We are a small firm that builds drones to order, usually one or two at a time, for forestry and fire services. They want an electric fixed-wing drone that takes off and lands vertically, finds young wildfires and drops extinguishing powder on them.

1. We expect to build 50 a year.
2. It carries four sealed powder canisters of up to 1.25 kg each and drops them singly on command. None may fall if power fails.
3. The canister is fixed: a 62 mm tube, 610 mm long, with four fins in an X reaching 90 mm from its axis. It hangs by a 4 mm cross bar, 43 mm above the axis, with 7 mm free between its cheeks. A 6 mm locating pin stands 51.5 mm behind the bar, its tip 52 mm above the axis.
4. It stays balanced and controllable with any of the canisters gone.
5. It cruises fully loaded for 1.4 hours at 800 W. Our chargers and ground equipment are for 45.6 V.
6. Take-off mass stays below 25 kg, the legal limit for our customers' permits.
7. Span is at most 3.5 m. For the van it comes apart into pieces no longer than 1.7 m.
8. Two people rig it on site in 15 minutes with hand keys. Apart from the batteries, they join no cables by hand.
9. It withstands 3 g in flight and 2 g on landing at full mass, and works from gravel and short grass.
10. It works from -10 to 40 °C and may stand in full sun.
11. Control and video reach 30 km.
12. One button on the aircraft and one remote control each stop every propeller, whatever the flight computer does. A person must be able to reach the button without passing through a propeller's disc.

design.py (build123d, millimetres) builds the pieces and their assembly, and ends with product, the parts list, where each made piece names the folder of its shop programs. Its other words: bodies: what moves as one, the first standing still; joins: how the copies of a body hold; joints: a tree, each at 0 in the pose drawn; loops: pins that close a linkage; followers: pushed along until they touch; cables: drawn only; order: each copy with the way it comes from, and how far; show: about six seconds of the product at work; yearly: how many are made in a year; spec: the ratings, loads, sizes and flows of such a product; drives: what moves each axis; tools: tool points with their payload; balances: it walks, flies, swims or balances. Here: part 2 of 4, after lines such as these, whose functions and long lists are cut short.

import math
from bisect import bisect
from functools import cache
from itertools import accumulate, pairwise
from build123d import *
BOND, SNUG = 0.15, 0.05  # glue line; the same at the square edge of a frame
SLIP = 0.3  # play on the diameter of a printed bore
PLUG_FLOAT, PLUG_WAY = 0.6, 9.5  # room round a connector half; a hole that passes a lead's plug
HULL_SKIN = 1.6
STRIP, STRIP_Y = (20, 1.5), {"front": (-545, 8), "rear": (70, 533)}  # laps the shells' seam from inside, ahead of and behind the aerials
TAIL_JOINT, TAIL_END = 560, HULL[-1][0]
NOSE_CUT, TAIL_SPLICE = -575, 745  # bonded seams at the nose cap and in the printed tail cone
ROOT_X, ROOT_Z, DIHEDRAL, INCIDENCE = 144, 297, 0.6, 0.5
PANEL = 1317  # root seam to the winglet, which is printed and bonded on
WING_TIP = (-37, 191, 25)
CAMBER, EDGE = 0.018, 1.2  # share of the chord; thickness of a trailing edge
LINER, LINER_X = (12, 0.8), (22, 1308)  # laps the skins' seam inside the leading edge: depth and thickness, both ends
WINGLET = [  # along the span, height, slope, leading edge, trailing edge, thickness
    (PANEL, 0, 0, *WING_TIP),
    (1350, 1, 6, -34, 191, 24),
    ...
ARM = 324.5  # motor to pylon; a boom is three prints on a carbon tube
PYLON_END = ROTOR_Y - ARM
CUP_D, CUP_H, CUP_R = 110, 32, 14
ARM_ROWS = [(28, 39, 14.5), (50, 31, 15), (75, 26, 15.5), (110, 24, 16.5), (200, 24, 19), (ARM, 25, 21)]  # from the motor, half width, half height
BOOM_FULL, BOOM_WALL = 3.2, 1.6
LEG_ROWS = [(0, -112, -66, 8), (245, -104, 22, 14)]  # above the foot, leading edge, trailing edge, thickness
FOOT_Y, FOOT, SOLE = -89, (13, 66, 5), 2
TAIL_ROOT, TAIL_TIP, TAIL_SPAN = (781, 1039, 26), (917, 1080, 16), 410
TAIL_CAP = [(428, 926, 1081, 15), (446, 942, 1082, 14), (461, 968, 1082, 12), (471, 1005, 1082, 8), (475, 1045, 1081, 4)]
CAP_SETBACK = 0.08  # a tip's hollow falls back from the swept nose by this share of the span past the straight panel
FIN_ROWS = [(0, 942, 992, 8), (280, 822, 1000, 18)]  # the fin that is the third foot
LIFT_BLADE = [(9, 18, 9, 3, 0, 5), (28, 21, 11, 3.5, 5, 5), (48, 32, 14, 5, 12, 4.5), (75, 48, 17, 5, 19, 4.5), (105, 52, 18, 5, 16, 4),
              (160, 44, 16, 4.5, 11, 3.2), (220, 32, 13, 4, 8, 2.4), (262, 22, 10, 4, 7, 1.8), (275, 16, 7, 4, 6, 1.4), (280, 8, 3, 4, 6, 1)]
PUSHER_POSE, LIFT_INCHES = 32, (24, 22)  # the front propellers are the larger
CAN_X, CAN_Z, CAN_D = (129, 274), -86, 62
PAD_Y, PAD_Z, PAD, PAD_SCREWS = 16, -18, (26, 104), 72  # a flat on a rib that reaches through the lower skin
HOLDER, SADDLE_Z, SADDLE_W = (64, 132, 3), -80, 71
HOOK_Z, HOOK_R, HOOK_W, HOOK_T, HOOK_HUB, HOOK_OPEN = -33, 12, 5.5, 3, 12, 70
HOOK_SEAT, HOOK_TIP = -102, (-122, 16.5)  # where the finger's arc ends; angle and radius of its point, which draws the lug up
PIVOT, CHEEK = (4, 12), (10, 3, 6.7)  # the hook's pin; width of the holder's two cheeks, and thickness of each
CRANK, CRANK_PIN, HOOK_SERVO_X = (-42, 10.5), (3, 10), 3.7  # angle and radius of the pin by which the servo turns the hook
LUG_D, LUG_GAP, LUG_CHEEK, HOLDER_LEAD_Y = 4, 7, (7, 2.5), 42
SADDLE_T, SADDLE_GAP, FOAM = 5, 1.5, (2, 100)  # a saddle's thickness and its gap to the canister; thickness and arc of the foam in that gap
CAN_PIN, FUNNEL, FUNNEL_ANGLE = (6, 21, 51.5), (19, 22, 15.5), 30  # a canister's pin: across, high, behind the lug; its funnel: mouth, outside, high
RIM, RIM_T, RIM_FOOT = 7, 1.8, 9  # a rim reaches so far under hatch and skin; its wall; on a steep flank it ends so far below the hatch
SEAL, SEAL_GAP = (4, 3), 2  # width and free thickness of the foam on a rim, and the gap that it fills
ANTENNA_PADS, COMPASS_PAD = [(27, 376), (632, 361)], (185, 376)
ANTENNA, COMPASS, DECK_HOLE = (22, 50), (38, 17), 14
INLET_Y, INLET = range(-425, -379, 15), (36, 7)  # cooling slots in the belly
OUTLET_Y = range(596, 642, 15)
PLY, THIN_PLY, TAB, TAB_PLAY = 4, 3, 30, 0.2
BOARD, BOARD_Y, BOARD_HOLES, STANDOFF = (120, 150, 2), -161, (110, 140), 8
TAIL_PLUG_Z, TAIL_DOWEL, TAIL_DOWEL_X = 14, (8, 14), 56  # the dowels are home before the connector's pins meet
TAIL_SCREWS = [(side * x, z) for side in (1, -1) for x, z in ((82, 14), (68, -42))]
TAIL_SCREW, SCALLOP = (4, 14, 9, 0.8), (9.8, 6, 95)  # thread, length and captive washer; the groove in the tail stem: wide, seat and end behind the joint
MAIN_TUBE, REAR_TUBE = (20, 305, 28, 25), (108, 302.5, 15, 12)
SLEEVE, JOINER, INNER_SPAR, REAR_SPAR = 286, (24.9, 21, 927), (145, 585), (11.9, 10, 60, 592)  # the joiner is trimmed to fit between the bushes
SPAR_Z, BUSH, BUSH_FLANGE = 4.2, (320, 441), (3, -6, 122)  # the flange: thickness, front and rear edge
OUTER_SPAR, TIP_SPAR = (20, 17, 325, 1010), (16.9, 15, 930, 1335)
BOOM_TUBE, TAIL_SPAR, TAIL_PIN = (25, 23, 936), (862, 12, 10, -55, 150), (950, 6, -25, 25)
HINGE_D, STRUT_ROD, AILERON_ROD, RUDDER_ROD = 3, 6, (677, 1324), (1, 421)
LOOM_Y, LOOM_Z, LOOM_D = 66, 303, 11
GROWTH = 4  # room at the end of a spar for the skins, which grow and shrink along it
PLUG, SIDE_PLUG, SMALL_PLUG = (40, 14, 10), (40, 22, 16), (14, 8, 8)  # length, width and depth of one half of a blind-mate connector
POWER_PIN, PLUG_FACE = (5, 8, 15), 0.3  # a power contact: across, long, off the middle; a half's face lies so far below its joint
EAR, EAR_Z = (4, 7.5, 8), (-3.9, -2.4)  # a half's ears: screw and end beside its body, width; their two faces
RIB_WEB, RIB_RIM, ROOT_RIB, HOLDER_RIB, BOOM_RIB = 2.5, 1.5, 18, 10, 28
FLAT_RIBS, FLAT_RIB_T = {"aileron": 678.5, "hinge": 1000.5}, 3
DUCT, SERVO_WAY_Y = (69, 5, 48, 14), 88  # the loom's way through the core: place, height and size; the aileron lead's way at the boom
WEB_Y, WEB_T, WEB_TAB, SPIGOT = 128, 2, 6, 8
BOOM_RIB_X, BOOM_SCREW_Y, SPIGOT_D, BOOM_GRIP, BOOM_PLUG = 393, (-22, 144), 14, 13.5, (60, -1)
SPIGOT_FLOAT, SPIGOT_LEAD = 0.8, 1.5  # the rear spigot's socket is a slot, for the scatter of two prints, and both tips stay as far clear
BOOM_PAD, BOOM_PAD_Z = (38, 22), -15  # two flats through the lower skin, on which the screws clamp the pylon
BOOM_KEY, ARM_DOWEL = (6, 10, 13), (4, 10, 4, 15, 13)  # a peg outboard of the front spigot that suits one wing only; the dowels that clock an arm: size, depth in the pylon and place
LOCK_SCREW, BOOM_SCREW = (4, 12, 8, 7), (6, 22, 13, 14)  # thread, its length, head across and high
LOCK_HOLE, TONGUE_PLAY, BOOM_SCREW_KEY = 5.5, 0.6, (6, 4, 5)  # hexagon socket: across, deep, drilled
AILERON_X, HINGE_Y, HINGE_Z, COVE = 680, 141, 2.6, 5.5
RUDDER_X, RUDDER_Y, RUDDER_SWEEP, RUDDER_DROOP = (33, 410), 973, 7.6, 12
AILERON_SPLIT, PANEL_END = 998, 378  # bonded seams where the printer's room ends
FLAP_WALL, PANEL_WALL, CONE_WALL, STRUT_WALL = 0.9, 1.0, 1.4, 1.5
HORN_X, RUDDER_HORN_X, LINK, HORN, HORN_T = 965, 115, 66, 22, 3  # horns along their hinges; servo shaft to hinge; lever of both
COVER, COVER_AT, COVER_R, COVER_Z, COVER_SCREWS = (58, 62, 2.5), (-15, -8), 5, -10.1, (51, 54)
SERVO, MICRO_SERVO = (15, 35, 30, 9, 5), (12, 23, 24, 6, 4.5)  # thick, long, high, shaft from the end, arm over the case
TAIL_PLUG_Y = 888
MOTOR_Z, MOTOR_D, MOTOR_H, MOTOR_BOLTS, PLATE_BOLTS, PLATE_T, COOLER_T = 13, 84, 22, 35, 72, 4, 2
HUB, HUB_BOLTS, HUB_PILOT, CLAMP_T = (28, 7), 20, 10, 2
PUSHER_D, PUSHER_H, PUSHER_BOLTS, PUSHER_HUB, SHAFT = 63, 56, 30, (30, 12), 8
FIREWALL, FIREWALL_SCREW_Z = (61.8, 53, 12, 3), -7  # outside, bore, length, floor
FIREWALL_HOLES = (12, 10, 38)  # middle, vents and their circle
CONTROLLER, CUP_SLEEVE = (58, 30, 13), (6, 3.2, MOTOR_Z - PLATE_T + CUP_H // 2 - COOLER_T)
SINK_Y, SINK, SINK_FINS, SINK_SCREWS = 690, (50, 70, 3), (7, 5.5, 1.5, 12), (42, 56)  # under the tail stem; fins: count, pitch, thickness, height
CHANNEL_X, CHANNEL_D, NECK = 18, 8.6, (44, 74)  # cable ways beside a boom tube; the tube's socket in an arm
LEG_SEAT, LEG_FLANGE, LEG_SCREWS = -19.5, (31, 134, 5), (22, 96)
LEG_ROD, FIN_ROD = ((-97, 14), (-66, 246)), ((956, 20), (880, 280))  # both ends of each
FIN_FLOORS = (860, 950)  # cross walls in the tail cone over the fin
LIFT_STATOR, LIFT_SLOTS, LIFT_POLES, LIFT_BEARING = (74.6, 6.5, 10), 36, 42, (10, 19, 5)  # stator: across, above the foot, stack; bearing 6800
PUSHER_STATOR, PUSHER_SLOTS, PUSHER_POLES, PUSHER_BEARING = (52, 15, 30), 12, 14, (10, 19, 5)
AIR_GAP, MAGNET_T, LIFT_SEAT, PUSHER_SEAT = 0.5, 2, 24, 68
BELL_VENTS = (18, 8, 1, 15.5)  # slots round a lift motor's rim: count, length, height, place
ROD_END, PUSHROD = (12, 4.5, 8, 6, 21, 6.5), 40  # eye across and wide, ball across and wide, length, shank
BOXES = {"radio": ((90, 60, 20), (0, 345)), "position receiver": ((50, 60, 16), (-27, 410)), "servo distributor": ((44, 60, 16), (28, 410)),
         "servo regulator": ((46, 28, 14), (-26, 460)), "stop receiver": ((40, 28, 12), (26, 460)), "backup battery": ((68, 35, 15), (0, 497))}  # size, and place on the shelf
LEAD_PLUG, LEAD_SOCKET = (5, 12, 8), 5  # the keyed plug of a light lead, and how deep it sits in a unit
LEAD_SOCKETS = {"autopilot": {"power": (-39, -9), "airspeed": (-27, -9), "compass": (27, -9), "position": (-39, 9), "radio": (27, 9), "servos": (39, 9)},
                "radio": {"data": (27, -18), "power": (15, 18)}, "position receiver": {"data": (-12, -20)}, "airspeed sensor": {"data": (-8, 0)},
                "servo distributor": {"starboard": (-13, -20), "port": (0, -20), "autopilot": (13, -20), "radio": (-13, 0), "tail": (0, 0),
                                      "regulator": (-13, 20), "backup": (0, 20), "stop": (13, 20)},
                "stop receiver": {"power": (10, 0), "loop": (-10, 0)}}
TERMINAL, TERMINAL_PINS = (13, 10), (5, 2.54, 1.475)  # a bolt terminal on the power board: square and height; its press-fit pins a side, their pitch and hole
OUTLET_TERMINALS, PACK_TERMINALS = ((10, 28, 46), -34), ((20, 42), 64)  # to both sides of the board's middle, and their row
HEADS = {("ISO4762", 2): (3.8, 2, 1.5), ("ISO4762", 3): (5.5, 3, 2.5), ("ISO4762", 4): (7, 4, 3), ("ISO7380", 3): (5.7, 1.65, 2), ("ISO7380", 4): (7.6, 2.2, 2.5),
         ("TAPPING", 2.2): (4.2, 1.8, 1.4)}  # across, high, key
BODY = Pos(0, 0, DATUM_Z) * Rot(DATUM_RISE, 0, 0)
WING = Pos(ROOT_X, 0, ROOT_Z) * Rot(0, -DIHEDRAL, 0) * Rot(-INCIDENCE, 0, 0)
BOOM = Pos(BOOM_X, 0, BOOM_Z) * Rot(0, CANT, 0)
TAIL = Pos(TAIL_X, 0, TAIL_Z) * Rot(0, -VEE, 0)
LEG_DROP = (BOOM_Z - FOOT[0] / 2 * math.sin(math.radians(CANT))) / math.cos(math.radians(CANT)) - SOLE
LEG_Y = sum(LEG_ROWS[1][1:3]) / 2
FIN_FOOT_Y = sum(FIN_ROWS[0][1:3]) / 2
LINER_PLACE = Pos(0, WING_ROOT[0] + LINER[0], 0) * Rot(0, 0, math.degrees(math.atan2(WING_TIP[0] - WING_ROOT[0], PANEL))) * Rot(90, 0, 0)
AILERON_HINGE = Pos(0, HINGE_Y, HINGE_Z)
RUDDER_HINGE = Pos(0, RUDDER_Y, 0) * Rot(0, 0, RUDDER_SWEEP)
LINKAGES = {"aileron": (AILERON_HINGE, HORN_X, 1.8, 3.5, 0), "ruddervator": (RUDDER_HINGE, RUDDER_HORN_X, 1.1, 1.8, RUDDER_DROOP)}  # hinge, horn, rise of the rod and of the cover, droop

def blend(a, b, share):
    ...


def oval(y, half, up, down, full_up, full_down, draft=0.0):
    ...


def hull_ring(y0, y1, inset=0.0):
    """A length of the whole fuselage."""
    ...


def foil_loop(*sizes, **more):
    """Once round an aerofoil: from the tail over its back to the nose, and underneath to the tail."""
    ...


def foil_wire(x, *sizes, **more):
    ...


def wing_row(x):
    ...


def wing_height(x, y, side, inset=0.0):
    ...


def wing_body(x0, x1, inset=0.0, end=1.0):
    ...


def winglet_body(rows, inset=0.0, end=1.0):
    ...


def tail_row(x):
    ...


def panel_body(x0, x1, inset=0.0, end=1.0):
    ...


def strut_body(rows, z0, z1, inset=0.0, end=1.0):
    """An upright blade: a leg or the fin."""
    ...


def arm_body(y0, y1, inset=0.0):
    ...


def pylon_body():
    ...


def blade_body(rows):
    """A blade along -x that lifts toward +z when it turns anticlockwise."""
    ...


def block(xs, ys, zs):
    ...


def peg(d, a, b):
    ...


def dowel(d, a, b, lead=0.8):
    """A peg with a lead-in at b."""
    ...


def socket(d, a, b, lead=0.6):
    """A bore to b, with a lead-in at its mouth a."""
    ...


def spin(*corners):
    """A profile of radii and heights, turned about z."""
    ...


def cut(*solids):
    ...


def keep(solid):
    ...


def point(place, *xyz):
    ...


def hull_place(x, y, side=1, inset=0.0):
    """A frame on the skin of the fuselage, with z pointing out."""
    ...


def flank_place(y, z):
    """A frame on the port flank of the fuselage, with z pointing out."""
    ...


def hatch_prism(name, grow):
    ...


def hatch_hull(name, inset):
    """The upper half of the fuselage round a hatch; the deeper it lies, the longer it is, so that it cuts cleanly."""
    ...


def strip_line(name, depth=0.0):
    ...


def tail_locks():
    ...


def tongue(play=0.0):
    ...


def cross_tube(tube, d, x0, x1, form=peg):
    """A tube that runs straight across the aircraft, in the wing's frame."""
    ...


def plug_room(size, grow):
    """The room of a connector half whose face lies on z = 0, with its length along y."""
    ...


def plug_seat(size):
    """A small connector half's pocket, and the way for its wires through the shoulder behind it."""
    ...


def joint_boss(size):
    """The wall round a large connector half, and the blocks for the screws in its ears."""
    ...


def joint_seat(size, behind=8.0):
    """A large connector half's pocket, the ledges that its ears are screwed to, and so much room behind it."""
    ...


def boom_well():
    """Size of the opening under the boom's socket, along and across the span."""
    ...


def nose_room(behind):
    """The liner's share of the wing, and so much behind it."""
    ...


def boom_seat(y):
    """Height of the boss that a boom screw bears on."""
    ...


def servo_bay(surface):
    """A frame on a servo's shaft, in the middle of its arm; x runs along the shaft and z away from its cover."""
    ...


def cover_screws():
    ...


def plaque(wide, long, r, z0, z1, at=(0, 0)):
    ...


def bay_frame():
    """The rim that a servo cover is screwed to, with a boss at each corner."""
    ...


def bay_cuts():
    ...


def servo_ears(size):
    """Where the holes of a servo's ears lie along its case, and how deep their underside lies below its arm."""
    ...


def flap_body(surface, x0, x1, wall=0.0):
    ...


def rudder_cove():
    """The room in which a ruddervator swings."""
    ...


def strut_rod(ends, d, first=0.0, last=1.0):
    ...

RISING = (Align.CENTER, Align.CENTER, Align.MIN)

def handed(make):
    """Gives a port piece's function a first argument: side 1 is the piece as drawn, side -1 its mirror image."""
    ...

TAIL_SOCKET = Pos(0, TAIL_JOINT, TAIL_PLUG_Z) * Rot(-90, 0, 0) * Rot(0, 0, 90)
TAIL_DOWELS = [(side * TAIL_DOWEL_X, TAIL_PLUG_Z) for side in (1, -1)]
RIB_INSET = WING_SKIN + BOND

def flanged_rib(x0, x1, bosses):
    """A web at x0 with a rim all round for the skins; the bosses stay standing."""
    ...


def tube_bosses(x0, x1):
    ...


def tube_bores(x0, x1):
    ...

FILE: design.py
@handed
def make_holder_rib(x):
    x0, x1 = x - HOLDER_RIB / 2, x + HOLDER_RIB / 2
    with BuildPart() as rib:
        add(flanged_rib(x0, x1, tube_bosses(x0, x1 + 3)))
        with BuildSketch(Plane.XY.offset(PAD_Z)):
            with Locations((x, PAD_Y)):
                RectangleRounded(*PAD, 4.5)
        extrude(amount=9)
        with BuildSketch(Plane.YZ.offset(x)):  # way for the loom, and a hole for lightness
            with Locations((LOOM_Y, 5)):
                SlotOverall(52, 20)
            with Locations((-58, 3)):
                SlotOverall(36, 16)
        extrude(amount=HOLDER_RIB, both=True, mode=Mode.SUBTRACT)
        cut(nose_room(BOND), *tube_bores(x0, x1 + 2), peg(PLUG_WAY, (x, HOLDER_LEAD_Y, PAD_Z - 1), (x, HOLDER_LEAD_Y, 4)))
        cut(*[peg(5, (x, y, PAD_Z - 1), (x, y, PAD_Z + 9.5)) for y in (PAD_Y - PAD_SCREWS / 2, PAD_Y + PAD_SCREWS / 2)])
    return rib.part


BOOM_SOCKET = Pos(BOOM_RIB_X, *BOOM_PLUG) * Rot(0, 0, 90)  # its power contacts lie to both sides of the boom tube


@handed
def make_boom_rib():
    """The one rib that is bonded to the spars; the pylon is clamped on its two pads."""
    x, x0, x1 = BOOM_RIB_X, BOOM_RIB_X - BOOM_RIB / 2, BOOM_RIB_X + BOOM_RIB / 2
    (y, z), (long, wide), (key, high, aside), plug = BOOM_PLUG, boom_well(), BOOM_KEY, BOOM_SOCKET * Rot(0, 180, 0)
    floors = [boom_seat(at) - BOOM_GRIP + SPIGOT_FLOAT for at in BOOM_SCREW_Y]
    posts = [block((x0, x + 10), (at - 10, at + 10), (-30, 30)) for at in BOOM_SCREW_Y]
    housing = plaque(long + 4, wide + 4, 5, -30, z + 2, (x, y)).fuse(plug * joint_boss(SIDE_PLUG))
    with BuildPart() as rib:
        add(flanged_rib(x0, x1, [*tube_bosses(x0, x1 + 3), *posts]))
        add(housing & wing_body(x - long, x + long, RIB_INSET, 0.92))
        add([plaque(*BOOM_PAD, 4.5, BOOM_PAD_Z, round(wing_height(x, at, -1)) + 5, (x, at)) for at in BOOM_SCREW_Y])
        add([peg(SPIGOT_D, (x, at, boom_seat(at) - 8), (x, at, boom_seat(at))) for at in BOOM_SCREW_Y])
        add(peg(key + 4, (x + aside, BOOM_SCREW_Y[0], BOOM_PAD_Z + 1), (x + aside, BOOM_SCREW_Y[0], BOOM_PAD_Z + high + 3)))
        cut(nose_room(BOND), *tube_bores(x0, x1 + 2), *[socket(SPIGOT_D + SLIP, (x, at, BOOM_PAD_Z), (x, at, floor), SPIGOT_LEAD) for at, floor in zip(BOOM_SCREW_Y, floors)])
        with BuildSketch(Plane.XY.offset(floors[1])):
            with Locations((x, BOOM_SCREW_Y[1])):
                SlotCenterToCenter(2 * SPIGOT_FLOAT, SPIGOT_D + SLIP, rotation=90)
        extrude(amount=-20, mode=Mode.SUBTRACT)
        cut(peg(key + 1, (x + aside, BOOM_SCREW_Y[0], BOOM_PAD_Z - 1), (x + aside, BOOM_SCREW_Y[0], BOOM_PAD_Z + high + 1)))
        cut(*[peg(d, (x, at, -10), (x, at, 30)) for at, d in zip(BOOM_SCREW_Y, (7, 7.5))], plaque(long, wide, 1, -30, z + PLUG_FACE, (x, y)), plug * joint_seat(SIDE_PLUG, PLUG_FLOAT))
        cut(block((x - long, x), (y - SIDE_PLUG[1] / 2, y + SIDE_PLUG[1] / 2), (z + 4, z + SIDE_PLUG[2] - 1)), peg(16, (x0 - 1, -56, 2), (x0 + 5, -56, 2)))
        cut(peg(PLUG_WAY, (x0 - 1, SERVO_WAY_Y, SPAR_Z), (x0 + 5, SERVO_WAY_Y, SPAR_Z)))
    return rib.part


def make_flat_rib(name):
    """Carries the aileron's hinge rod; the rear web keys it."""
    x = FLAT_RIBS[name] + FLAT_RIB_T / 2
    lead, _, thick = wing_row(x)
    with BuildPart() as rib:
        with BuildSketch(Plane.YZ):
            with BuildLine():
                outline = Spline(*foil_loop(*wing_row(x), camber=CAMBER, inset=RIB_INSET, end=0.9, count=28))
                Line(outline @ 1, outline @ 0)
            make_face()
            with Locations((lead + LINER[0] + BOND, 0)):
                Rectangle(30, 60, align=(Align.MAX, Align.CENTER), mode=Mode.SUBTRACT)
            if name == "hinge":
                with Locations((WEB_Y - WEB_T / 2, 0)):
                    Rectangle(100, 60, align=(Align.MIN, Align.CENTER), mode=Mode.SUBTRACT)
                with Locations((HINGE_Y - 12, HINGE_Z)):
                    SlotCenterToCenter(24, 9)
            else:
                with Locations((WEB_Y, HINGE_Z)):
                    Rectangle(WEB_T + TAB_PLAY, WEB_TAB + TAB_PLAY, mode=Mode.SUBTRACT)
            with Locations((HINGE_Y, HINGE_Z)):
                Circle(HINGE_D / 2 + 0.1, mode=Mode.SUBTRACT)
            with Locations((MAIN_TUBE[0], SPAR_Z)):
                Circle((OUTER_SPAR[0] + SLIP) / 2, mode=Mode.SUBTRACT)
            with Locations((LOOM_Y + 6, SPAR_Z)):
                SlotOverall(64, round(thick * 0.4), mode=Mode.SUBTRACT)
            with Locations((lead / 2 + 11, 3)):
                SlotOverall(round(-lead - 14), round(thick * 0.36), mode=Mode.SUBTRACT)
        extrude(amount=FLAT_RIB_T / 2, both=True)
    return rib.part


def make_rear_web():
    """Closes the wing ahead of the aileron; y runs along the span."""
    ends = (AILERON_X, PANEL - SPIGOT - 1)
    edge = lambda x, side: (x, wing_height(x, WEB_Y + WEB_T / 2, side, RIB_INSET))
    with BuildPart() as web:
        with BuildSketch(Plane.YZ):
            Polygon(*[edge(x, -1) for x in ends], *[edge(x, 1) for x in ends[::-1]], align=None)
            with Locations((AILERON_X, HINGE_Z)):
                Rectangle(2 * FLAT_RIB_T, WEB_TAB)
            with Locations((FLAT_RIBS["hinge"], HINGE_Z)):
                Rectangle(FLAT_RIB_T + TAB_PLAY, 9 + TAB_PLAY, mode=Mode.SUBTRACT)
        extrude(amount=WEB_T / 2, both=True)
    return web.part


def liner_form():
    """What the nose liner is formed over, in its own frame: x along the leading edge, z forward."""
    return LINER_PLACE.inverse() * wing_body(-1, PANEL + 1, RIB_INSET + LINER[1], 0.88)


@handed
def make_nose_liner():
    """Both skins are bonded over it, so that their seam is a lap"""
    with BuildPart() as liner:
        add(LINER_PLACE.inverse() * wing_body(0, PANEL, RIB_INSET, 0.92))
        keep(block(LINER_X, (-30, 30), (0, 20)))
        cut(liner_form())
    return liner.part


@handed
def make_spar_bush():
    """Sets the outer spar into the inner one at the angle of the dihedral; its flange stops on the inner spar and is clocked by the rear one."""
    (x0, x1), (thick, front, rear) = BUSH, BUSH_FLANGE
    with BuildPart() as bush:
        add(wing_body(x1 + BOND, x1 + thick, RIB_INSET + SLIP, 0.9))
        keep(block((x0, x1 + thick + 1), (front, rear), (-30, 30)))
        add(cross_tube(MAIN_TUBE, MAIN_TUBE[3] - SLIP, x1 + 1, x0, dowel))
        cut(socket(OUTER_SPAR[0] + SLIP, (x1 + thick, MAIN_TUBE[0], SPAR_Z), (OUTER_SPAR[2], MAIN_TUBE[0], SPAR_Z)))
        cut(peg(OUTER_SPAR[1] - 2, (x0 - 2, MAIN_TUBE[0], SPAR_Z), (x1, MAIN_TUBE[0], SPAR_Z)), cross_tube(REAR_TUBE, REAR_SPAR[0] + SLIP, x1, x1 + thick + 1, socket))
        with BuildSketch(Plane.YZ.offset(x1)):
            with Locations((DUCT[0], SPAR_Z)):
                SlotOverall(*DUCT[2:])
        extrude(amount=thick + 1, mode=Mode.SUBTRACT)
    return bush.part


@handed
def make_servo_frame():
    bay = servo_bay("aileron")
    with BuildPart() as frame:
        add(bay * bay_frame())
        keep(wing_body(HORN_X - 70, HORN_X + 30, RIB_INSET, 0.9))
        cut(*[bay * room for room in bay_cuts()])
    return frame.part


@handed
def make_winglet():
    spar = lambda d, x0, x1: peg(d, (x0, MAIN_TUBE[0], SPAR_Z), (x1, MAIN_TUBE[0], SPAR_Z))
    hinge = lambda d, x0, x1: AILERON_HINGE * peg(d, (x0, 0, 0), (x1, 0, 0))
    room = winglet_body([(x, z, slope, lead + 2 + z / 12, *rest) for x, z, slope, lead, *rest in (blend(*WINGLET[:2], 0.1), *WINGLET[1:6])], PANEL_WALL + 0.2, 0.82)
    with BuildPart() as winglet:
        add(winglet_body(WINGLET))
        extrude(Face(foil_wire(PANEL, *WING_TIP, camber=CAMBER, inset=RIB_INSET, end=0.7)), SPIGOT, dir=(-1, 0, 0))
        cut(room.cut(spar(TIP_SPAR[0] + 4, PANEL, TIP_SPAR[3] + GROWTH + 1.5), hinge(9, PANEL, PANEL + 14)))
        cut(spar(TIP_SPAR[0] + SLIP, PANEL - SPIGOT - 1, TIP_SPAR[3] + GROWTH), hinge(HINGE_D + 0.2, PANEL - 1, AILERON_ROD[1] + GROWTH))
        with BuildSketch(Plane.YZ.offset(PANEL - SPIGOT)):  # lets the powder out
            with Locations((74, 3.5)):
                SlotOverall(70, 12)
            with Locations((-11, 2)):
                SlotOverall(24, 10)
        extrude(amount=SPIGOT + 5, mode=Mode.SUBTRACT)
    return winglet.part


def hollow_flap(surface, x0, x1, first=3):
    """A hollow control surface about its hinge line, with a rib at each third and one over its horn."""
    horn = LINKAGES[surface][1]
    walls = sorted([x0 + first, *(x0 + (x1 - x0) * k / 3 + dx for k in (1, 2) for dx in (-1, 1)), *[horn - 2, horn + 2] * (x0 < horn < x1), x1 - 3])
    rooms = [flap_body(surface, a, b, FLAP_WALL) for a, b in zip(walls[::2], walls[1::2])]
    return flap_body(surface, x0, x1).cut(*rooms, peg(HINGE_D + SLIP, (x0 - 1, 0, 0), (x1 + 1, 0, 0)), peg(5, (x0 - 1, 13, -0.5), (x1 + 1, 13, -0.5)))


def horn_outline(x):
    with BuildSketch(Plane.YZ.offset(x)) as horn:
        Polygon((3, -3), (-4, -HORN), (3.3, -HORN - 2.2), (24, -3), align=None)
        with Locations((0, -HORN)):
            Circle(4.1)
            Circle(1.6, mode=Mode.SUBTRACT)
    return horn.sketch


@handed
def make_inner_aileron():
    with BuildPart() as aileron:
        add(hollow_flap("aileron", AILERON_X + 2, AILERON_SPLIT))
        extrude(horn_outline(HORN_X), HORN_T / 2, both=True)
        add(dowel(3.7, (AILERON_SPLIT - 1, 27, -1.2), (AILERON_SPLIT + 5, 27, -1.2)))
    return aileron.part


@handed
def make_outer_aileron():
    with BuildPart() as aileron:
        add(hollow_flap("aileron", AILERON_SPLIT, PANEL - 1, 8))
        cut(block((AILERON_SPLIT - 1, AILERON_SPLIT + 5), (-15, 7), (-15, 15)), peg(4, (AILERON_SPLIT - 1, 27, -1.2), (AILERON_SPLIT + 6, 27, -1.2)))
    return aileron.part


@handed
def make_servo_cover():
    """Carries its servo on two lugs; the arm reaches out through the slot"""
    ears, deep = servo_ears(SERVO)
    with BuildPart() as cover:
        with BuildSketch(Plane.XY.offset(COVER_Z)):
            with Locations(COVER_AT):
                RectangleRounded(*COVER[:2], COVER_R)
            SlotOverall(26, HORN_T + 2, rotation=90, mode=Mode.SUBTRACT)
            with Locations(*cover_screws()):
                Circle(1.35, mode=Mode.SUBTRACT)
        extrude(amount=COVER[2])
        with Locations(*[(-deep - 4, y, COVER_Z + 1) for y in ears]):
            Box(8, 6, 13, align=RISING)
        cut(*[peg(1.7, (-deep + 1, y, 0), (-deep - 9, y, 0)) for y in ears])
    return cover.part


# ---------------------------------------------------------------- booms


def boom_bores(y0, y1):
    return [socket(BOOM_TUBE[0] + SLIP, (0, y1, 0), (0, y0, 0)), *[peg(CHANNEL_D, (x, y0 - 14, 0), (x, y1 + 1, 0)) for x in (-CHANNEL_X, CHANNEL_X)]]


def make_boom_arm():
    """A motor cup on the origin, and the arm that runs from it to the pylon."""
    low, seat, (d, long, _, x, z) = -CUP_H / 2, MOTOR_Z - PLATE_T, ARM_DOWEL
    with BuildPart() as room:
        with BuildSketch(Plane.XZ):
            Polygon((0, low - 1), (41, low - 1), (41, low + COOLER_T), (34, low + COOLER_T), (34, low + 4), (46, low + 4), (51, low + 8), (53, 0),
                    (51.5, seat - 2.5), (34, seat - 2.5), (34, seat), (MOTOR_D / 2 + 1, seat), (MOTOR_D / 2 + 1, 1 - low), (0, 1 - low), align=None)
        revolve(axis=Axis.Z)
        with Locations((0, 0, low + COOLER_T)), PolarLocations(PLATE_BOLTS / 2, 4, 45):
            Cylinder(CUP_SLEEVE[0] / 2 + 2, seat - low - COOLER_T, align=RISING, mode=Mode.SUBTRACT)
        cut(block((-15, 15), (NECK[0] - 3, 60), (low + 3, seat - 1)))
    with BuildPart() as arm:
        Cylinder(CUP_D / 2, CUP_H)
        fillet(arm.edges().filter_by(GeomType.CIRCLE), CUP_R)
        add(arm_body(ARM_ROWS[0][0], ARM))
        cut(room.part, arm_body(NECK[1], ARM - 5, BOOM_WALL))
        cut(*boom_bores(NECK[0], ARM), *[socket(d + 0.1, (side * x, ARM, z), (side * x, ARM - long, z)) for side in (1, -1)])
        with PolarLocations(PLATE_BOLTS / 2, 4, 45):
            Hole((CUP_SLEEVE[0] + SLIP) / 2)
    return arm.part


def make_cup_sleeve():
    """Bonded into a cup's post: the screws clamp both plates on it, and not on the nylon"""
    d, bore, long = CUP_SLEEVE
    with BuildPart() as sleeve:
        Cylinder(d / 2, long, align=RISING)
        chamfer(sleeve.edges().filter_by(GeomType.CIRCLE), 0.3)
        Hole(bore / 2)
    return sleeve.part


LEG_BOLTS = [(a * LEG_SCREWS[0] / 2, LEG_Y + b * LEG_SCREWS[1] / 2) for a in (-1, 1) for b in (-1, 1)]


@handed
def make_pylon():
    """The middle of a boom: a saddle under the wing with two seats, two spigots, a key and a plug, and the seat of the leg."""
    wing, (half, high), x, (y, z) = BOOM.inverse() * WING, ARM_ROWS[-1][1:], BOOM_RIB_X, BOOM_PLUG
    (key, key_high, aside), (d, _, deep, u, v) = BOOM_KEY, ARM_DOWEL
    room = Solid.make_loft([oval(at, half - BOOM_WALL, high - BOOM_WALL - 5, high - BOOM_WALL, BOOM_FULL, BOOM_FULL) for at in (5 - PYLON_END, PYLON_END - 5)], ruled=True)
    walls = [block((-30, 30), (at - BOOM_PAD[1] / 2 - 2, at + BOOM_PAD[1] / 2 + 2), (-30, 30)) for at in BOOM_SCREW_Y]
    leg = [block((-30, 30), (LEG_Y - 72, LEG_Y + 72), (-30, LEG_SEAT + 2.5)), *[peg(9, (*bolt, -25), (*bolt, LEG_SEAT + 10)) for bolt in LEG_BOLTS]]
    with BuildPart() as pylon:
        add(pylon_body())
        cut(wing * wing_body(x - 45, x + 45, -SLIP), *[wing * plaque(BOOM_PAD[0] + 1, BOOM_PAD[1] + 2, 4.5, BOOM_PAD_Z, 10, (x, at)) for at in BOOM_SCREW_Y])
        cut(*room.cut(*walls, *leg).solids())
        add([wing * dowel(SPIGOT_D, (x, at, BOOM_PAD_Z - 1), (x, at, boom_seat(at) - BOOM_GRIP), SPIGOT_LEAD) for at in BOOM_SCREW_Y])
        add([wing * dowel(key, (x + aside, BOOM_SCREW_Y[0], BOOM_PAD_Z - 1), (x + aside, BOOM_SCREW_Y[0], BOOM_PAD_Z + key_high)),
             wing * plaque(EAR[2] + 5, PLUG[1] + 2 * EAR[1] + 5, 2, BOOM_PAD_Z, z - PLUG_FACE, (x, y))])
        cut(*[socket(d + 0.1, (a * u, b * PYLON_END, v), (a * u, b * (PYLON_END - deep), v)) for a in (-1, 1) for b in (-1, 1)])
        cut(*boom_bores(-PYLON_END - 1, PYLON_END), wing * BOOM_SOCKET * joint_seat(PLUG, 16), *[plaque(22, 30, 6, 8, 40, (0, at)) for at in (16, 106)])
        cut(*[wing * peg(7, (x, at, 20), (x, at, boom_seat(at) - BOOM_GRIP - 11)) for at in BOOM_SCREW_Y])
        cut(plaque(2 * half + 2, LEG_FLANGE[1] + 1, 1, -30, LEG_SEAT, (0, LEG_Y)), *[peg(5, (*bolt, -25), (*bolt, LEG_SEAT + 8.5)) for bolt in LEG_BOLTS])
    return pylon.part


def make_leg():
    top = LEG_DROP + LEG_SEAT
    with BuildPart() as leg:
        with BuildSketch():
            with Locations((0, FOOT_Y)):
                SlotOverall(FOOT[1], FOOT[0], rotation=90)
        extrude(amount=FOOT[2])
        fillet(leg.edges().group_by(Axis.Z)[-1], 2)
        add(strut_body(LEG_ROWS, 2, top - 1))
        with BuildSketch(Plane.XY.offset(top)):
            with Locations((0, LEG_Y)):
                RectangleRounded(*LEG_FLANGE[:2], 8)
            with Locations(*LEG_BOLTS):
                Circle(2.25, mode=Mode.SUBTRACT)
        extrude(amount=-LEG_FLANGE[2])
        cut(strut_body([(z, lead + 3, trail, thick - 2 * STRUT_WALL) for z, lead, trail, thick in LEG_ROWS], 45, top - 12, end=0.72))
        cut(strut_rod(LEG_ROD, STRUT_ROD + SLIP, 0, 1.03), *[peg(5.5, (0, y, top - 14), (0, y, top + 1)) for y in (LEG_Y - 42, LEG_Y + 4)])
    return leg.part


def make_sole():
    with BuildPart() as sole:
        with BuildSketch():
            SlotOverall(FOOT[1], FOOT[0], rotation=90)
        extrude(amount=SOLE)
    return sole.part


def make_motor_plate():
    """Carries a lift motor in its cup and draws its heat"""
    with BuildPart() as plate:
        with BuildSketch():
            Circle(MOTOR_D / 2 + 0.5)
            Circle(7, mode=Mode.SUBTRACT)
            with PolarLocations(27, 4):
                Circle(9, mode=Mode.SUBTRACT)
        extrude(amount=PLATE_T)
        with PolarLocations(MOTOR_BOLTS / 2, 4, 45):
            Hole(2.25)
        with PolarLocations(PLATE_BOLTS / 2, 4, 45):
            Hole(1.5)  # M3
    return plate.part


def make_cooling_plate():
    """Shuts a cup from below and cools the controller on it"""
    with BuildPart() as plate:
        with BuildSketch():
            Circle(40.5)
            with PolarLocations(PLATE_BOLTS / 2, 4, 45):
                Circle(1.7, mode=Mode.SUBTRACT)
            for y, long in ((20.5, 34), (28, 22)):
                with Locations((0, y), (0, -y)):
                    SlotOverall(long, 4, mode=Mode.SUBTRACT)
        extrude(amount=COOLER_T)
    return plate.part


def make_propeller_clamp():
    with BuildPart() as clamp:
        with BuildSketch():
            Circle(HUB[0] / 2)
            Circle(3, mode=Mode.SUBTRACT)
            with PolarLocations(HUB_BOLTS / 2, 4):
                Circle(1.6, mode=Mode.SUBTRACT)
        extrude(amount=CLAMP_T)
    return clamp.part


# ---------------------------------------------------------------- tail

SINK_PLACE = hull_place(0, SINK_Y, -1) * Pos(0, 0, 0.5)
SINK_BOLTS = [Pos(a * SINK_SCREWS[0] / 2, b * SINK_SCREWS[1] / 2, 0) for a in (-1, 1) for b in (-1, 1)]
PANEL_PLUG = Pos(0, TAIL_PLUG_Y, 0) * Rot(0, 90, 0)
RADIAL = [Rot(0, 0, 45 + 90 * k) * Pos(FIREWALL[0] / 2 + 2.7, 0, FIREWALL_SCREW_Z) * Rot(0, 90, 0) for k in range(4)]
PUSHER = Pos(0, TAIL_END, 0) * Rot(-90, 0, 0)
TIP_WAY = Vector(1, 0, 0).rotate(Axis.Z, 12)  # between the sweeps of nose and hinge


def scallop(x, z):
    """The groove, open to the outside, along which a key reaches a tail screw"""
    wide, seat, end = SCALLOP
    out = Vector(flank_place(TAIL_JOINT, z).z_axis.direction.X * math.copysign(1, x), 0, flank_place(TAIL_JOINT, z).z_axis.direction.Z)
    way = Plane((x, TAIL_JOINT, z), x_dir=out, z_dir=(0, 1, 0)).location
    return way * plaque(wide + 20, wide, wide / 2 - 0.1, seat, end, (10, 0)), way * plaque(wide + 23, wide + 3, wide / 2 + 1.4, 0, end, (10, 0))


def make_tail_stem():
    """The front of the tail cone: its flange with two dowels, the seat of the heat sink and the rear antenna's pad."""
    y0, y1, plug, (d, proud) = TAIL_JOINT, TAIL_SPLICE, TAIL_SOCKET * Rot(0, 180, 0), TAIL_DOWEL
    pad = BODY.inverse() * Pos(0, *ANTENNA_PADS[1])
    seat = pad * peg(ANTENNA[0] + 10, (0, 0, -14), (0, 0, 0))
    grooves, walls = zip(*[scallop(x, z) for x, z in TAIL_SCREWS])
    bosses = [*walls, plug * joint_boss(PLUG), *[peg(d + 8, (x, y0, z), (x, y0 + 6, z)) for x, z in TAIL_DOWELS], pad * peg(13, (0, 0, -12), (0, 0, 0)),
              *[SINK_PLACE * bolt * peg(9, (0, 0, 0), (0, 0, -9)) for bolt in SINK_BOLTS]]
    with BuildPart() as stem:
        add(hull_ring(y0, y1))
        add([hull_ring(y1 - 5, y1 + 10, CONE_WALL + BOND), seat.fillet(2, seat.edges().filter_by(GeomType.CIRCLE).sort_by(Axis.Z)[-1:])])
        add(SINK_PLACE * plaque(SINK[0] + 2, SINK[1] + 2, 3, -12, 0))
        cut(hull_ring(y0 + 2.5, y1 - 7, CONE_WALL).cut(*bosses))
        cut(hull_ring(y1 - 12, y1 + 11, 2 * CONE_WALL + BOND))
        add([dowel(d, (x, y0 + 1, z), (x, y0 - proud, z), 2) for x, z in TAIL_DOWELS])
        with BuildSketch(Plane.XZ.offset(-y0)):
            with Locations((0, 54)):
                RectangleRounded(64, 38, 14)
            with Locations((0, -32)):
                RectangleRounded(92, 52, 22)
        extrude(amount=-4, mode=Mode.SUBTRACT)
        with BuildSketch(Plane.XY.offset(-45)):
            with Locations(*[(0, at) for at in OUTLET_Y]):
                SlotOverall(*INLET)
        extrude(amount=-50, mode=Mode.SUBTRACT)
        cut(plug * joint_seat(PLUG), pad * peg(7, (0, 0, 1), (0, 0, -15)), *grooves, *[peg(4.8, (x, y0 - 1, z), (x, y0 + 8, z)) for x, z in TAIL_SCREWS])
        cut(SINK_PLACE * plaque(CONTROLLER[1] + 2, CONTROLLER[0] + 2, 2, -15, 1), *[SINK_PLACE * bolt * peg(4, (0, 0, 1), (0, 0, -10)) for bolt in SINK_BOLTS])
    return stem.part


def make_heat_sink():
    """Carries the pusher's controller on its back, with its fins in the air under the tail stem"""
    (wide, long, base), (count, pitch, thick, high) = SINK, SINK_FINS
    with BuildPart() as sink:
        with BuildSketch(Plane.XZ) as section:
            Rectangle(wide, base, align=(Align.CENTER, Align.MIN))
            with Locations((0, base)), GridLocations(pitch, 0, count, 1):
                Rectangle(thick, high, align=(Align.CENTER, Align.MIN))
            fillet(section.vertices(), 0.5)
        extrude(amount=long / 2, both=True)
        with Locations(*SINK_BOLTS):
            Hole(1.7)
    return sink.part


def panel_bores(outboard, wall=0.0):
    """Bores for the spar and the pin, in a panel or in the cone; with a wall, the bosses round them."""
    ends = (TAIL_SPAR[4] + wall, TAIL_PIN[3] + wall) if outboard else (TAIL_SPAR[3] - 1 - 6 * wall, TAIL_PIN[2] - 1 - wall)
    return [(peg if wall else socket)(d + SLIP + 2 * wall, (0, y, 0), (x, y, 0)) for (y, d, *_), x in zip((TAIL_SPAR, TAIL_PIN), ends)]

def make_tail_cone():
    """The rear of the tail cone, with the roots of both panels and the seats of fin and firewall."""
    y0, y1, ground = TAIL_SPLICE, TAIL_END, BODY.inverse()
    pair = lambda *solids: [s for solid in solids for s in (ground * TAIL * solid, (ground * TAIL * solid).mirror(Plane.YZ))]
    bosses = [*pair(*panel_bores(False, 2), PANEL_PLUG * plug_room(SMALL_PLUG, 2), *[lock * tongue(1.5) for lock in tail_locks()]), ground * strut_rod(FIN_ROD, STRUT_ROD + 7, 0.85, 1.02)]
    bosses += [block((-60, 60), (y - 1, y + 1), (-60, -12)) for y in FIN_FLOORS]
    with BuildPart() as cone:
        add(hull_ring(y0, y1))
        add(pair(panel_body(-36, -0.2)))
        cut(hull_ring(y0 - 1, y1 - FIREWALL[2] - 2, CONE_WALL).fuse(*pair(panel_body(-40, -2.7, 1.5, 0.8))).cut(*bosses))
        add(pair(*[lock * tongue() for lock in tail_locks()]))
        cut(*pair(*panel_bores(False), Pos(-0.2, 0, 0) * PANEL_PLUG * plug_seat(SMALL_PLUG), *[lock * peg(5, (0, 0, 0), (0, 0, -16)) for lock in tail_locks()]))
        cut(PUSHER * socket(FIREWALL[0] + SLIP, (0, 0, 0), (0, 0, -FIREWALL[2])), ground * strut_rod(FIN_ROD, STRUT_ROD + SLIP, 0.8, 1))
        cut(PUSHER * peg(FIREWALL[1] + 3, (0, 0, 0), (0, 0, -FIREWALL[2] - 4)), *[PUSHER * at * peg(3.8, (0, 0, 1), (0, 0, -4)) for at in RADIAL])
        cut(*[PUSHER * at * peg(6.5, (0, 0, 0), (0, 0, 3)) for at in RADIAL])
        with BuildSketch(Plane.XY.offset(-15)):  # cooling slots behind the fin
            with Locations(*[(0, y1 - 28 - 13 * k) for k in range(4)]):
                SlotOverall(22, 4.5)
        extrude(amount=-40, mode=Mode.SUBTRACT)
    return cone.part


def make_fin():
    """The third foot"""
    with BuildPart() as fin:
        with BuildSketch(Plane.XY.offset(SOLE)):
            with Locations((0, FIN_FOOT_Y)):
                SlotOverall(FOOT[1], FOOT[0], rotation=90)
        extrude(amount=FOOT[2])
        fillet(fin.edges().group_by(Axis.Z)[-1], 2)
        add(strut_body(FIN_ROWS, SOLE + 2, FIN_ROWS[1][0]))
        cut(strut_body(FIN_ROWS, 45, FIN_ROWS[1][0] + 1, PANEL_WALL + 0.2, 0.84).cut(block((-20, 20), (878, 902), (222, 290))))
        cut(BODY * hull_ring(790, 1030, -BOND), strut_rod(FIN_ROD, STRUT_ROD + SLIP))
    return fin.part


def panel_room(x0, x1, inset):
    """The hollow of a tail panel, which ends ahead of the cove."""
    return panel_body(x0, x1, inset, 0.8).cut(RUDDER_HINGE * block((-30, 480), (-9.5 - inset, 90), (-20, 20)))


def rudder_rod(d):
    return RUDDER_HINGE * peg(d, (-1, 0, 0), (RUDDER_ROD[1] + GROWTH, 0, 0))


@handed
def make_tail_panel():
    bay, plug = servo_bay("ruddervator"), PANEL_PLUG * Rot(0, 180, 0)
    ribs = [block((x, x + 1.2), (760, 1100), (-20, 20)).cut(*[peg(9, (x - 1, y, 0), (x + 3, y, 0)) for y in (x / 3 + 840, x / 3 + 880)]) for x in (TAIL_SPAR[4], 265)]
    bosses = [*panel_bores(True, 1.5), plug * plug_room(SMALL_PLUG, 1.5), bay * bay_frame(), *ribs, *[lock * block((-10, 9), (-8.5, 8.5), (-30, 5)) for lock in tail_locks()]]
    with BuildPart() as panel:
        add(panel_body(0, PANEL_END))
        cut(*[lock * peg(LOCK_SCREW[2] + 1.5, (0, 0, 0), (0, 0, 2)) for lock in tail_locks()])
        cut(panel_room(2, PANEL_END + 1, PANEL_WALL).cut(*bosses))
        cut(rudder_cove(), *panel_bores(True), plug * plug_seat(SMALL_PLUG), *[lock * tongue(TONGUE_PLAY) for lock in tail_locks()], peg(10, (-1, 836, 0), (4, 836, 0)))
        cut(*[bay * room for room in bay_cuts()], rudder_rod(HINGE_D + 0.2), *[lock * peg(LOCK_HOLE, (0, 0, 1), (0, 0, -6)) for lock in tail_locks()])
    return panel.part


@handed
def make_tail_tip():
    rows = [*[(x, *tail_row(x)) for x in (PANEL_END, (PANEL_END + TAIL_SPAN) / 2, TAIL_SPAN)], *TAIL_CAP]
    hollow = [(x, lead + CAP_SETBACK * max(x - TAIL_SPAN, 0), *rest) for x, lead, *rest in (blend(*rows[:2], 0.2), *rows[1:6])]
    with BuildPart() as tip:
        add(Solid.make_loft([foil_wire(*row) for row in rows]))
        extrude(Face(foil_wire(*rows[0], inset=PANEL_WALL + BOND, end=0.55)), SPIGOT, dir=-TIP_WAY)
        cut(Solid.make_loft([foil_wire(*row, inset=PANEL_WALL + 0.2, end=0.55) for row in hollow]))
        with BuildSketch(Plane.YZ.offset(PANEL_END - SPIGOT)):  # lets the powder out
            with Locations((rows[0][1] + 52, 0)):
                SlotOverall(66, 8)
        extrude(amount=SPIGOT + 5, mode=Mode.SUBTRACT)
        cut(rudder_cove(), rudder_rod(HINGE_D + 0.2))
    return tip.part


@handed
def make_ruddervator():
    with BuildPart() as rudder:
        add(hollow_flap("ruddervator", *RUDDER_X))
        extrude(horn_outline(RUDDER_HORN_X), HORN_T / 2, both=True)
    return rudder.part


def make_firewall():
    """Carries the pusher's motor in the tail cone"""
    (d, bore, long, floor), (centre, vent, circle) = FIREWALL, FIREWALL_HOLES
    with BuildPart() as wall:
        with BuildSketch(Plane.XZ):
            Polygon((centre / 2, 0), (centre / 2, -floor), (bore / 2, -floor), (bore / 2, -long), (d / 2 - 0.5, -long), (d / 2, 0.5 - long), (d / 2, 0), align=None)
        revolve(axis=Axis.Z)
        with PolarLocations(PUSHER_BOLTS / 2, 4, 45):
            Hole(2.25)
        with PolarLocations(circle / 2, 4):
            Hole(vent / 2)
        cut(*[at * peg(3, (0, 0, 0), (0, 0, -9)) for at in RADIAL])  # M3
    return wall.part


# ---------------------------------------------------------------- holders and thumb screws

HOOK = Pos(0, PAD_Y, HOOK_Z)


def polar(angle, r):
    return r * math.cos(math.radians(angle)), r * math.sin(math.radians(angle))


def make_holder():
    """A cage with a saddle at each end, two cheeks for the hook's pin and two lugs for its servo.

    The funnel at the rear saddle leads a canister's pin home; the ledge at the front one stops a canister that is offered tail first.
    """
    wide, long, wall = HOLDER
    ears, deep = servo_ears(MICRO_SERVO)
    sill, crown, ear, gap = CAN_Z + CAN_D / 2 + 8, CAN_Z + CAN_D / 2 + SADDLE_GAP, HOOK_SERVO_X + deep - 2.5, HOOK_T / 2 + SLIP
    (pin, _, aft), (mouth, boss, high) = CAN_PIN, FUNNEL
    with BuildPart() as holder:
        with BuildSketch(Plane.XZ.offset(-PAD_Y)):
            Polygon((-wide / 2, PAD_Z), (-wide / 2, sill - 3), (-SADDLE_W / 2, SADDLE_Z + 12), (-SADDLE_W / 2, SADDLE_Z), (SADDLE_W / 2, SADDLE_Z), (SADDLE_W / 2, SADDLE_Z + 12),
                    (wide / 2, sill - 3), (wide / 2, PAD_Z), align=None)
            with Locations((0, CAN_Z)):
                Circle(CAN_D / 2 + SADDLE_GAP, mode=Mode.SUBTRACT)
            with Locations((0, (PAD_Z - wall + sill) / 2)):
                RectangleRounded(wide - 14, PAD_Z - wall - sill, 3, mode=Mode.SUBTRACT)
        extrude(amount=long / 2, both=True)
        cut(block((2.2 - wide / 2, wide / 2 - 2.2), (PAD_Y - long / 2 + SADDLE_T, PAD_Y + long / 2 - SADDLE_T), (CAN_Z, PAD_Z - wall)))
        with BuildSketch(Plane.YZ):  # the sides are open below a rail, and have a window at the hook
            with Locations((PAD_Y, CAN_Z)):
                RectangleRounded(long - 2 * SADDLE_T, 2 * (sill - 3 - CAN_Z), 10)
            with Locations((PAD_Y + 5, HOOK_Z - 1)):
                RectangleRounded(56, 20, 6)
        extrude(amount=SADDLE_W, both=True, mode=Mode.SUBTRACT)
        for x, thick in ((gap, CHEEK[1]), (-gap, -CHEEK[2])):
            with BuildSketch(Plane.YZ.offset(x)):
                with Locations((PAD_Y, HOOK_Z)):
                    Circle(CHEEK[0] / 2)
                    Rectangle(CHEEK[0], PAD_Z - 1 - HOOK_Z, align=(Align.CENTER, Align.MIN))
            extrude(amount=thick)
        with BuildSketch(Plane.XY.offset(crown + 0.2)):
            for end in (-1, 1):
                with Locations((0, PAD_Y + end * aft)):
                    Circle(boss / 2)
                with Locations((0, PAD_Y + end * (aft + long / 2 - 1) / 2)):
                    Rectangle(boss, long / 2 - 1 - aft)
        extrude(amount=sill - crown - 0.2)
        add(peg(boss - 6, (0, PAD_Y + aft, sill), (0, PAD_Y + aft, crown + high)))
        throat = (mouth / 2 - pin / 2 - SLIP) / math.tan(math.radians(FUNNEL_ANGLE))
        cut(Pos(0, PAD_Y + aft, crown) * spin((0, 0), (mouth / 2, 0), (pin / 2 + SLIP, throat), (pin / 2 + SLIP, high + 1), (0, high + 1)))
        add([block((ear - 8, ear), (PAD_Y - y - 3, PAD_Y - y + 3), (HOOK_Z - 4, PAD_Z - 1)) for y in ears])
        cut(*[HOOK * peg(1.7, (ear + 1, -y, 0), (ear - 9, -y, 0)) for y in ears], HOOK * socket(PIVOT[0] + 0.1, (gap + CHEEK[1], 0, 0), (gap + CHEEK[1] - PIVOT[1], 0, 0), 0.3))
        cut(peg(PLUG_WAY, (0, HOLDER_LEAD_Y, PAD_Z + 1), (0, HOLDER_LEAD_Y, PAD_Z - 5)))
        cut(*[peg(4.5, (0, y, PAD_Z + 1), (0, y, PAD_Z - 5)) for y in (PAD_Y - PAD_SCREWS / 2, PAD_Y + PAD_SCREWS / 2)])
    return holder.part


def make_hook():
    """Hangs on its own pin, and the servo's crank only turns it, in a slot; its finger is an arc about the pin, so weight cannot open it"""
    (neck, crank), (tip, tip_r), outer = CRANK, HOOK_TIP, HOOK_R + HOOK_W
    with BuildPart() as hook:
        with BuildSketch(Plane.YZ):
            with BuildLine():
                CenterArc((0, 0), HOOK_R, HOOK_SEAT, neck - HOOK_SEAT)
                CenterArc((0, 0), outer, tip, neck - tip)
                Polyline(polar(HOOK_SEAT, HOOK_R), polar(tip, tip_r), polar(tip, outer))
                Line(polar(neck, HOOK_R), polar(neck, outer))
            make_face()
            Circle(HOOK_HUB / 2)
            with Locations(Rot(0, 0, neck)):
                with Locations(((outer - 4) / 2, 0)):
                    SlotCenterToCenter(outer - 4, 8.5)
                with Locations((crank, 0)):
                    SlotCenterToCenter(1.4, CRANK_PIN[0] + 0.2, mode=Mode.SUBTRACT)
            Circle(PIVOT[0] / 2 + 0.05, mode=Mode.SUBTRACT)
        extrude(amount=HOOK_T / 2, both=True)
    return hook.part


def thumb_screw_profile(size):
    """Radius and height of each corner from the tip to the top of the head, which bears on z = 0."""
    d, long, head, high = size
    return [(d / 2 - 0.6, -long), (d / 2, 0.6 - long), (d / 2, 0), (head / 2, 0), (head / 2, high - 0.5), (head / 2 - 0.5, high)]


def make_thumb_screw(size, waist=None, key=None):
    corners, high = thumb_screw_profile(size), size[3]
    with BuildPart() as screw:
        with BuildSketch(Plane.XZ):
            Polygon((0, corners[0][1]), *corners, (0, corners[-1][1]), align=None)
            if waist:
                with Locations((waist[0] / 2, 0)):
                    Rectangle(size[0], waist[1], align=(Align.MIN, Align.MAX), mode=Mode.SUBTRACT)
        revolve(axis=Axis.Z)
        if key:
            with BuildSketch(Plane.XY.offset(high)):
                RegularPolygon(key[0] / 2, 6, major_radius=False)
            extrude(amount=-key[1], mode=Mode.SUBTRACT)
            cut(peg(key[0], (0, 0, high), (0, 0, high - key[2])))
    return screw.part


def make_power_board():
    """The bare board"""
    count, pitch, hole = TERMINAL_PINS
    with BuildPart() as board:
        with BuildSketch():
            RectangleRounded(*BOARD[:2], 4)
            with GridLocations(*BOARD_HOLES, 2, 2):
                Circle(1.6, mode=Mode.SUBTRACT)
            with Locations(*[(side * x, y) for xs, y in (OUTLET_TERMINALS, PACK_TERMINALS) for x in xs for side in (1, -1)]), GridLocations(pitch, pitch, count, count):
                Circle(hole / 2, mode=Mode.SUBTRACT)
        extrude(amount=BOARD[2])
    return board.part


# ---------------------------------------------------------------- bought pieces


@cache
def make_tube(d, bore, long):
    """A roll-wrapped carbon tube or a pultruded rod, along x about the origin."""
    with BuildPart() as tube:
        with BuildSketch(Plane.YZ):
            Circle(d / 2)
            if bore:
                Circle(bore / 2, mode=Mode.SUBTRACT)
        extrude(amount=long / 2, both=True)
        chamfer(tube.edges().filter_by(GeomType.CIRCLE).group_by(SortBy.RADIUS)[-1], 0.5)
    return tube.part


@cache
def make_screw(kind, d, long):
    head, high, key = HEADS[kind, d]
    tip = [(0, -long), (0.2, -long), (d / 2, 0.8 * d - long)] if kind == "TAPPING" else [(0, -long), (0.38 * d, -long), (d / 2, 0.12 * d - long)]
    crown = {"ISO4762": [(0.5, 0.9), (0.46, 1)], "ISO7380": [(0.5, 0.15), (0.45, 0.42), (0.34, 0.77), (0.21, 1)], "TAPPING": [(0.5, 0.55), (0.33, 1)]}[kind]
    with BuildPart() as screw:
        add(spin(*tip, (d / 2, 0), (head / 2, 0), *[(r * head, z * high) for r, z in crown], (0, high)))
        with BuildSketch(Plane.XY.offset(high)):
            if kind == "TAPPING":
                Rectangle(1.6 * key, 0.5)
                Rectangle(0.5, 1.6 * key)
            else:
                RegularPolygon(key / 2, 6, major_radius=False)
        extrude(amount=-0.55 * high, mode=Mode.SUBTRACT)
    return screw.part


@cache
def make_nut(d, flats, high, collar=0.0):
    with BuildPart() as nut:
        with BuildSketch():
            RegularPolygon(flats / 2, 6, major_radius=False)
        extrude(amount=high)
        if collar:
            with Locations((0, 0, high)):
                Cone(0.47 * flats, 0.4 * flats, collar, align=RISING)
        Hole(d / 2)
    return nut.part


@cache
def make_ring(bore, d, z0, z1):
    """A washer, a threaded insert or a bearing."""
    with BuildPart() as ring:
        add(spin((bore / 2, z0), (d / 2, z0), (d / 2, z1), (bore / 2, z1)))
    return ring.part


def make_pin(d, long):
    with BuildPart() as pin:
        Cylinder(d / 2, long, align=RISING)
        chamfer(pin.edges().filter_by(GeomType.CIRCLE), d / 10)
    return pin.part


def make_tail_screw():
    """A cap screw with a captive washer, which bears on z = 0."""
    d, long, washer, thick = TAIL_SCREW
    with BuildPart() as screw:
        Cylinder(washer / 2, thick, align=RISING)
        add(Pos(0, 0, thick) * make_screw("ISO4762", d, long))
    return screw.part


def make_seam_strip(name):
    """A flat strip, as it lies sprung into the port flank."""
    outer, inner = strip_line(name), strip_line(name, STRIP[1])
    with BuildPart() as strip:
        with BuildSketch():
            with BuildLine():
                for line in (outer, inner):
                    Spline(*line)
                for end in (0, -1):
                    Line(outer[end], inner[end])
            make_face()
        extrude(amount=STRIP[0] / 2, both=True)
    return strip.part


def make_hatch_seal(name):
    """Foam tape on a rim, at its free thickness; the hatch squeezes it by a third."""
    (wide, thick), land = SEAL, HULL_SKIN + SEAL_GAP
    with BuildPart() as seal:
        add(hatch_hull(name, land - thick))
        keep(hatch_prism(name, -(RIM - wide) / 2))
        cut(hatch_hull(name, land), hatch_prism(name, -(RIM + wide) / 2))
    return seal.part


@handed
def make_wing_core():
    """Rigid foam, poured while the skins lie in their forms. The spars are waxed, and rubber cores keep the leads' ways and the servo's bay free"""
    x0, x1, bay, half = ROOT_RIB + 3.2, PANEL - SPIGOT - 1, servo_bay("aileron"), boom_well()[0] / 2 + 2.2
    ribs = [*[(x - HOLDER_RIB / 2, x + HOLDER_RIB / 2 + 3) for x in CAN_X], (BOOM_RIB_X - half, BOOM_RIB_X + half), (BUSH[1], BUSH[1] + BUSH_FLANGE[0]),
            *[(x - FLAT_RIB_T / 2, x + FLAT_RIB_T / 2) for x in FLAT_RIBS.values()]]
    spar = lambda d, end: peg(d + 0.1, (BUSH[1] + 1, MAIN_TUBE[0], SPAR_Z), (end, MAIN_TUBE[0], SPAR_Z))
    with BuildPart() as core:
        add(wing_body(x0, x1, RIB_INSET, 0.92))
        cut(nose_room(BOND).cut(wing_body(0, PANEL, RIB_INSET + LINER[1] + BOND, 0.88)))
        cut(*[block((a - BOND, b + BOND), (wing_row(a)[0] + LINER[0] - 1, 220), (-30, 30)) for a, b in ribs])
        cut(*[block((x - PAD[0] / 2 - 1, x + PAD[0] / 2 + 1), (PAD_Y - PAD[1] / 2 - 1, PAD_Y + PAD[1] / 2 + 1), (-30, PAD_Z + 9 + BOND)) for x in CAN_X])
        cut(block((AILERON_X - 1, PANEL), (WEB_Y - WEB_T / 2 - BOND, 220), (-30, 30)), bay * plaque(COVER[0] + 13, COVER[1] + 13, 8, -30, 30, COVER_AT))
        cut(cross_tube(MAIN_TUBE, MAIN_TUBE[2] + 0.1, 0, BUSH[1] + 1), cross_tube(REAR_TUBE, REAR_SPAR[0] + 0.1, 0, REAR_SPAR[3] - ROOT_X + 1))
        cut(spar(OUTER_SPAR[0], OUTER_SPAR[3] + GROWTH), spar(TIP_SPAR[0], PANEL), peg(PLUG_WAY, (BOOM_RIB_X, SERVO_WAY_Y, SPAR_Z), point(bay, -45, -12, 1)))
        with BuildSketch(Plane.YZ):
            with Locations(DUCT[:2]):
                SlotOverall(*DUCT[2:])
        extrude(amount=BOOM_RIB_X, mode=Mode.SUBTRACT)
    return core.part


def make_pushrod():
    with BuildPart() as rod:
        Cylinder(1.5, PUSHROD, align=(Align.CENTER, Align.CENTER, Align.MAX))
        chamfer(rod.edges().filter_by(GeomType.CIRCLE), 0.35)
    return rod.part


def make_insert(d, long):
    return make_ring(d, d + 1, -long, 0)


def make_stator(size, slots, bore):
    """Laminated teeth, each in its coil."""
    d, z, stack = size
    root, pitch = 0.34 * d if slots > 12 else 0.3 * d, math.pi * d / slots
    with BuildPart() as stator:
        with BuildSketch(Plane.XY.offset(z)):
            Circle(d / 2)
            Circle(bore / 2, mode=Mode.SUBTRACT)
            with PolarLocations(d / 2, slots, 180 / slots):
                Rectangle(d - 2 * root, 0.13 * pitch, mode=Mode.SUBTRACT)
        extrude(amount=stack)
        with Locations((0, 0, z + stack / 2)), PolarLocations((root + d / 2 - 1) / 2, slots):
            Box(d / 2 - root - 2, 1.2 * pitch * root / d, stack + 2.6)
    return stator.part


def make_magnet_ring(d, size, poles, z0, z1):
    """The steel ring of a bell, lined with magnets."""
    inner, z, stack = size[0] / 2 + AIR_GAP, size[1], size[2]
    with BuildPart() as ring:
        add(make_ring(2 * (inner + MAGNET_T), d, z0, z1))
        with Locations((0, 0, z)), PolarLocations(inner + MAGNET_T / 2, poles):
            Box(MAGNET_T, 1.6 * math.pi * inner / poles, stack, align=RISING)
    return ring.part


def make_motor_foot(d, bolts, top, bearing):
    """A foot with four M4 holes, and the tube that carries bearings and stator."""
    _, race, wide = bearing
    with BuildPart() as foot:
        add(spin((race / 2, 0), (28, 0), (28, 2), (d / 2, 2), (d / 2, 4), (22, 4), (22, 5), (12, 5), (12, top), (race / 2, top), (race / 2, top - wide),
                 (race / 2 - 1, top - wide), (race / 2 - 1, wide + 1), (race / 2, wide + 1)))
        with PolarLocations(bolts / 2, 4, 45):
            Cylinder(2, 10, mode=Mode.SUBTRACT)
    return foot.part


def make_lift_ring():
    with BuildPart() as ring:
        add(make_magnet_ring(MOTOR_D - 2, LIFT_STATOR, LIFT_POLES, 4.5, 17))
        add(make_ring(MOTOR_D - 3, MOTOR_D, 4.5, 12))
    return ring.part


def make_lift_bell():
    r, shaft = MOTOR_D / 2, LIFT_BEARING[0] / 2
    with BuildPart() as bell:
        add(spin((0, 0.2), (6.5, 0.2), (6.5, 1), (shaft, 1), (shaft, 17), (6.5, 17), (6.5, 17.5), (14, 17.5), (14, 19.5), (r - 2.2, 18.5), (r - 2.2, 17), (r - 1, 17), (r - 1, 12),
                 (r, 12), (r, 18), (r - 2, 20), (r - 8, 20.4), (r - 9, 21.2), (HUB[0] / 2, MOTOR_H), (HUB[0] / 2, LIFT_SEAT), (HUB_PILOT / 2, LIFT_SEAT),
                 (HUB_PILOT / 2, LIFT_SEAT + 3.5), (HUB_PILOT / 2 - 0.5, LIFT_SEAT + 4), (0, LIFT_SEAT + 4)))
        with Locations((0, 0, LIFT_SEAT)), PolarLocations(HUB_BOLTS / 2, 4):
            Hole(1.5, 6)
        with Locations((0, 0, BELL_VENTS[3])), PolarLocations(r - 0.5, BELL_VENTS[0]):
            Box(2, *BELL_VENTS[1:3], mode=Mode.SUBTRACT)
    return bell.part


def make_pusher_bell():
    r, shaft, top = PUSHER_D / 2, PUSHER_BEARING[0] / 2, PUSHER_SEAT + PUSHER_HUB[1] + 14
    with BuildPart() as bell:
        add(spin((0, 0.2), (6.5, 0.2), (6.5, 1), (shaft, 1), (shaft, 48), (6.5, 48), (6.5, 51), (r - 3, 51), (r - 3, 47), (r, 47), (r, 51), (r - 5, PUSHER_H), (12, PUSHER_H),
                 (12, PUSHER_SEAT), (SHAFT / 2, PUSHER_SEAT), (SHAFT / 2, top - 1), (SHAFT / 2 - 1, top), (0, top)))
        with PolarLocations(19.5, 6):
            Hole(5)
    return bell.part


def make_propeller(rows, hub, bore, bolts=0):
    with BuildPart() as propeller:
        Cylinder(hub[0] / 2, hub[1], align=RISING)
        with PolarLocations(0, 2):
            add(blade_body(rows))
        Hole(bore / 2)
        if bolts:
            with PolarLocations(bolts / 2, 4):
                Hole(1.6)
    return propeller.part


@handed
def make_lift_propeller(inches):
    grown = inches / LIFT_INCHES[1]
    rows = [LIFT_BLADE[0], *[(r * grown, chord * grown, lead * grown, *rest) for r, chord, lead, *rest in LIFT_BLADE[1:]]]
    return make_propeller(rows, HUB, HUB_PILOT + 0.05, HUB_BOLTS)


def lead_plug_plan(tight=0.0):
    with BuildSketch() as plan:
        Rectangle(*[size + tight for size in LEAD_PLUG[:2]])
        chamfer(plan.vertices().group_by(Axis.X)[-1], 1.5)
    return plan.sketch


def make_lead_plug():
    """Its back lies on z = 0; two bevelled corners key it, and its ribs grip the socket."""
    with BuildPart() as plug:
        extrude(lead_plug_plan(0.04), -LEAD_PLUG[2])
    return plug.part


def make_case(size, r=2.0, name=""):
    """A unit in a plain case that stands on z = 0, with its sockets on top."""
    with BuildPart() as case:
        with BuildSketch():
            RectangleRounded(*size[:2], r)
        extrude(amount=size[2])
        fillet(case.edges().group_by(Axis.Z)[-1], r / 2)
        for x, y in LEAD_SOCKETS.get(name, {}).values():
            extrude(Pos(x, y, size[2]) * lead_plug_plan(), -LEAD_SOCKET, mode=Mode.SUBTRACT)
    return case.part


def make_unit(name):
    return make_case(BOXES[name][0], name=name)
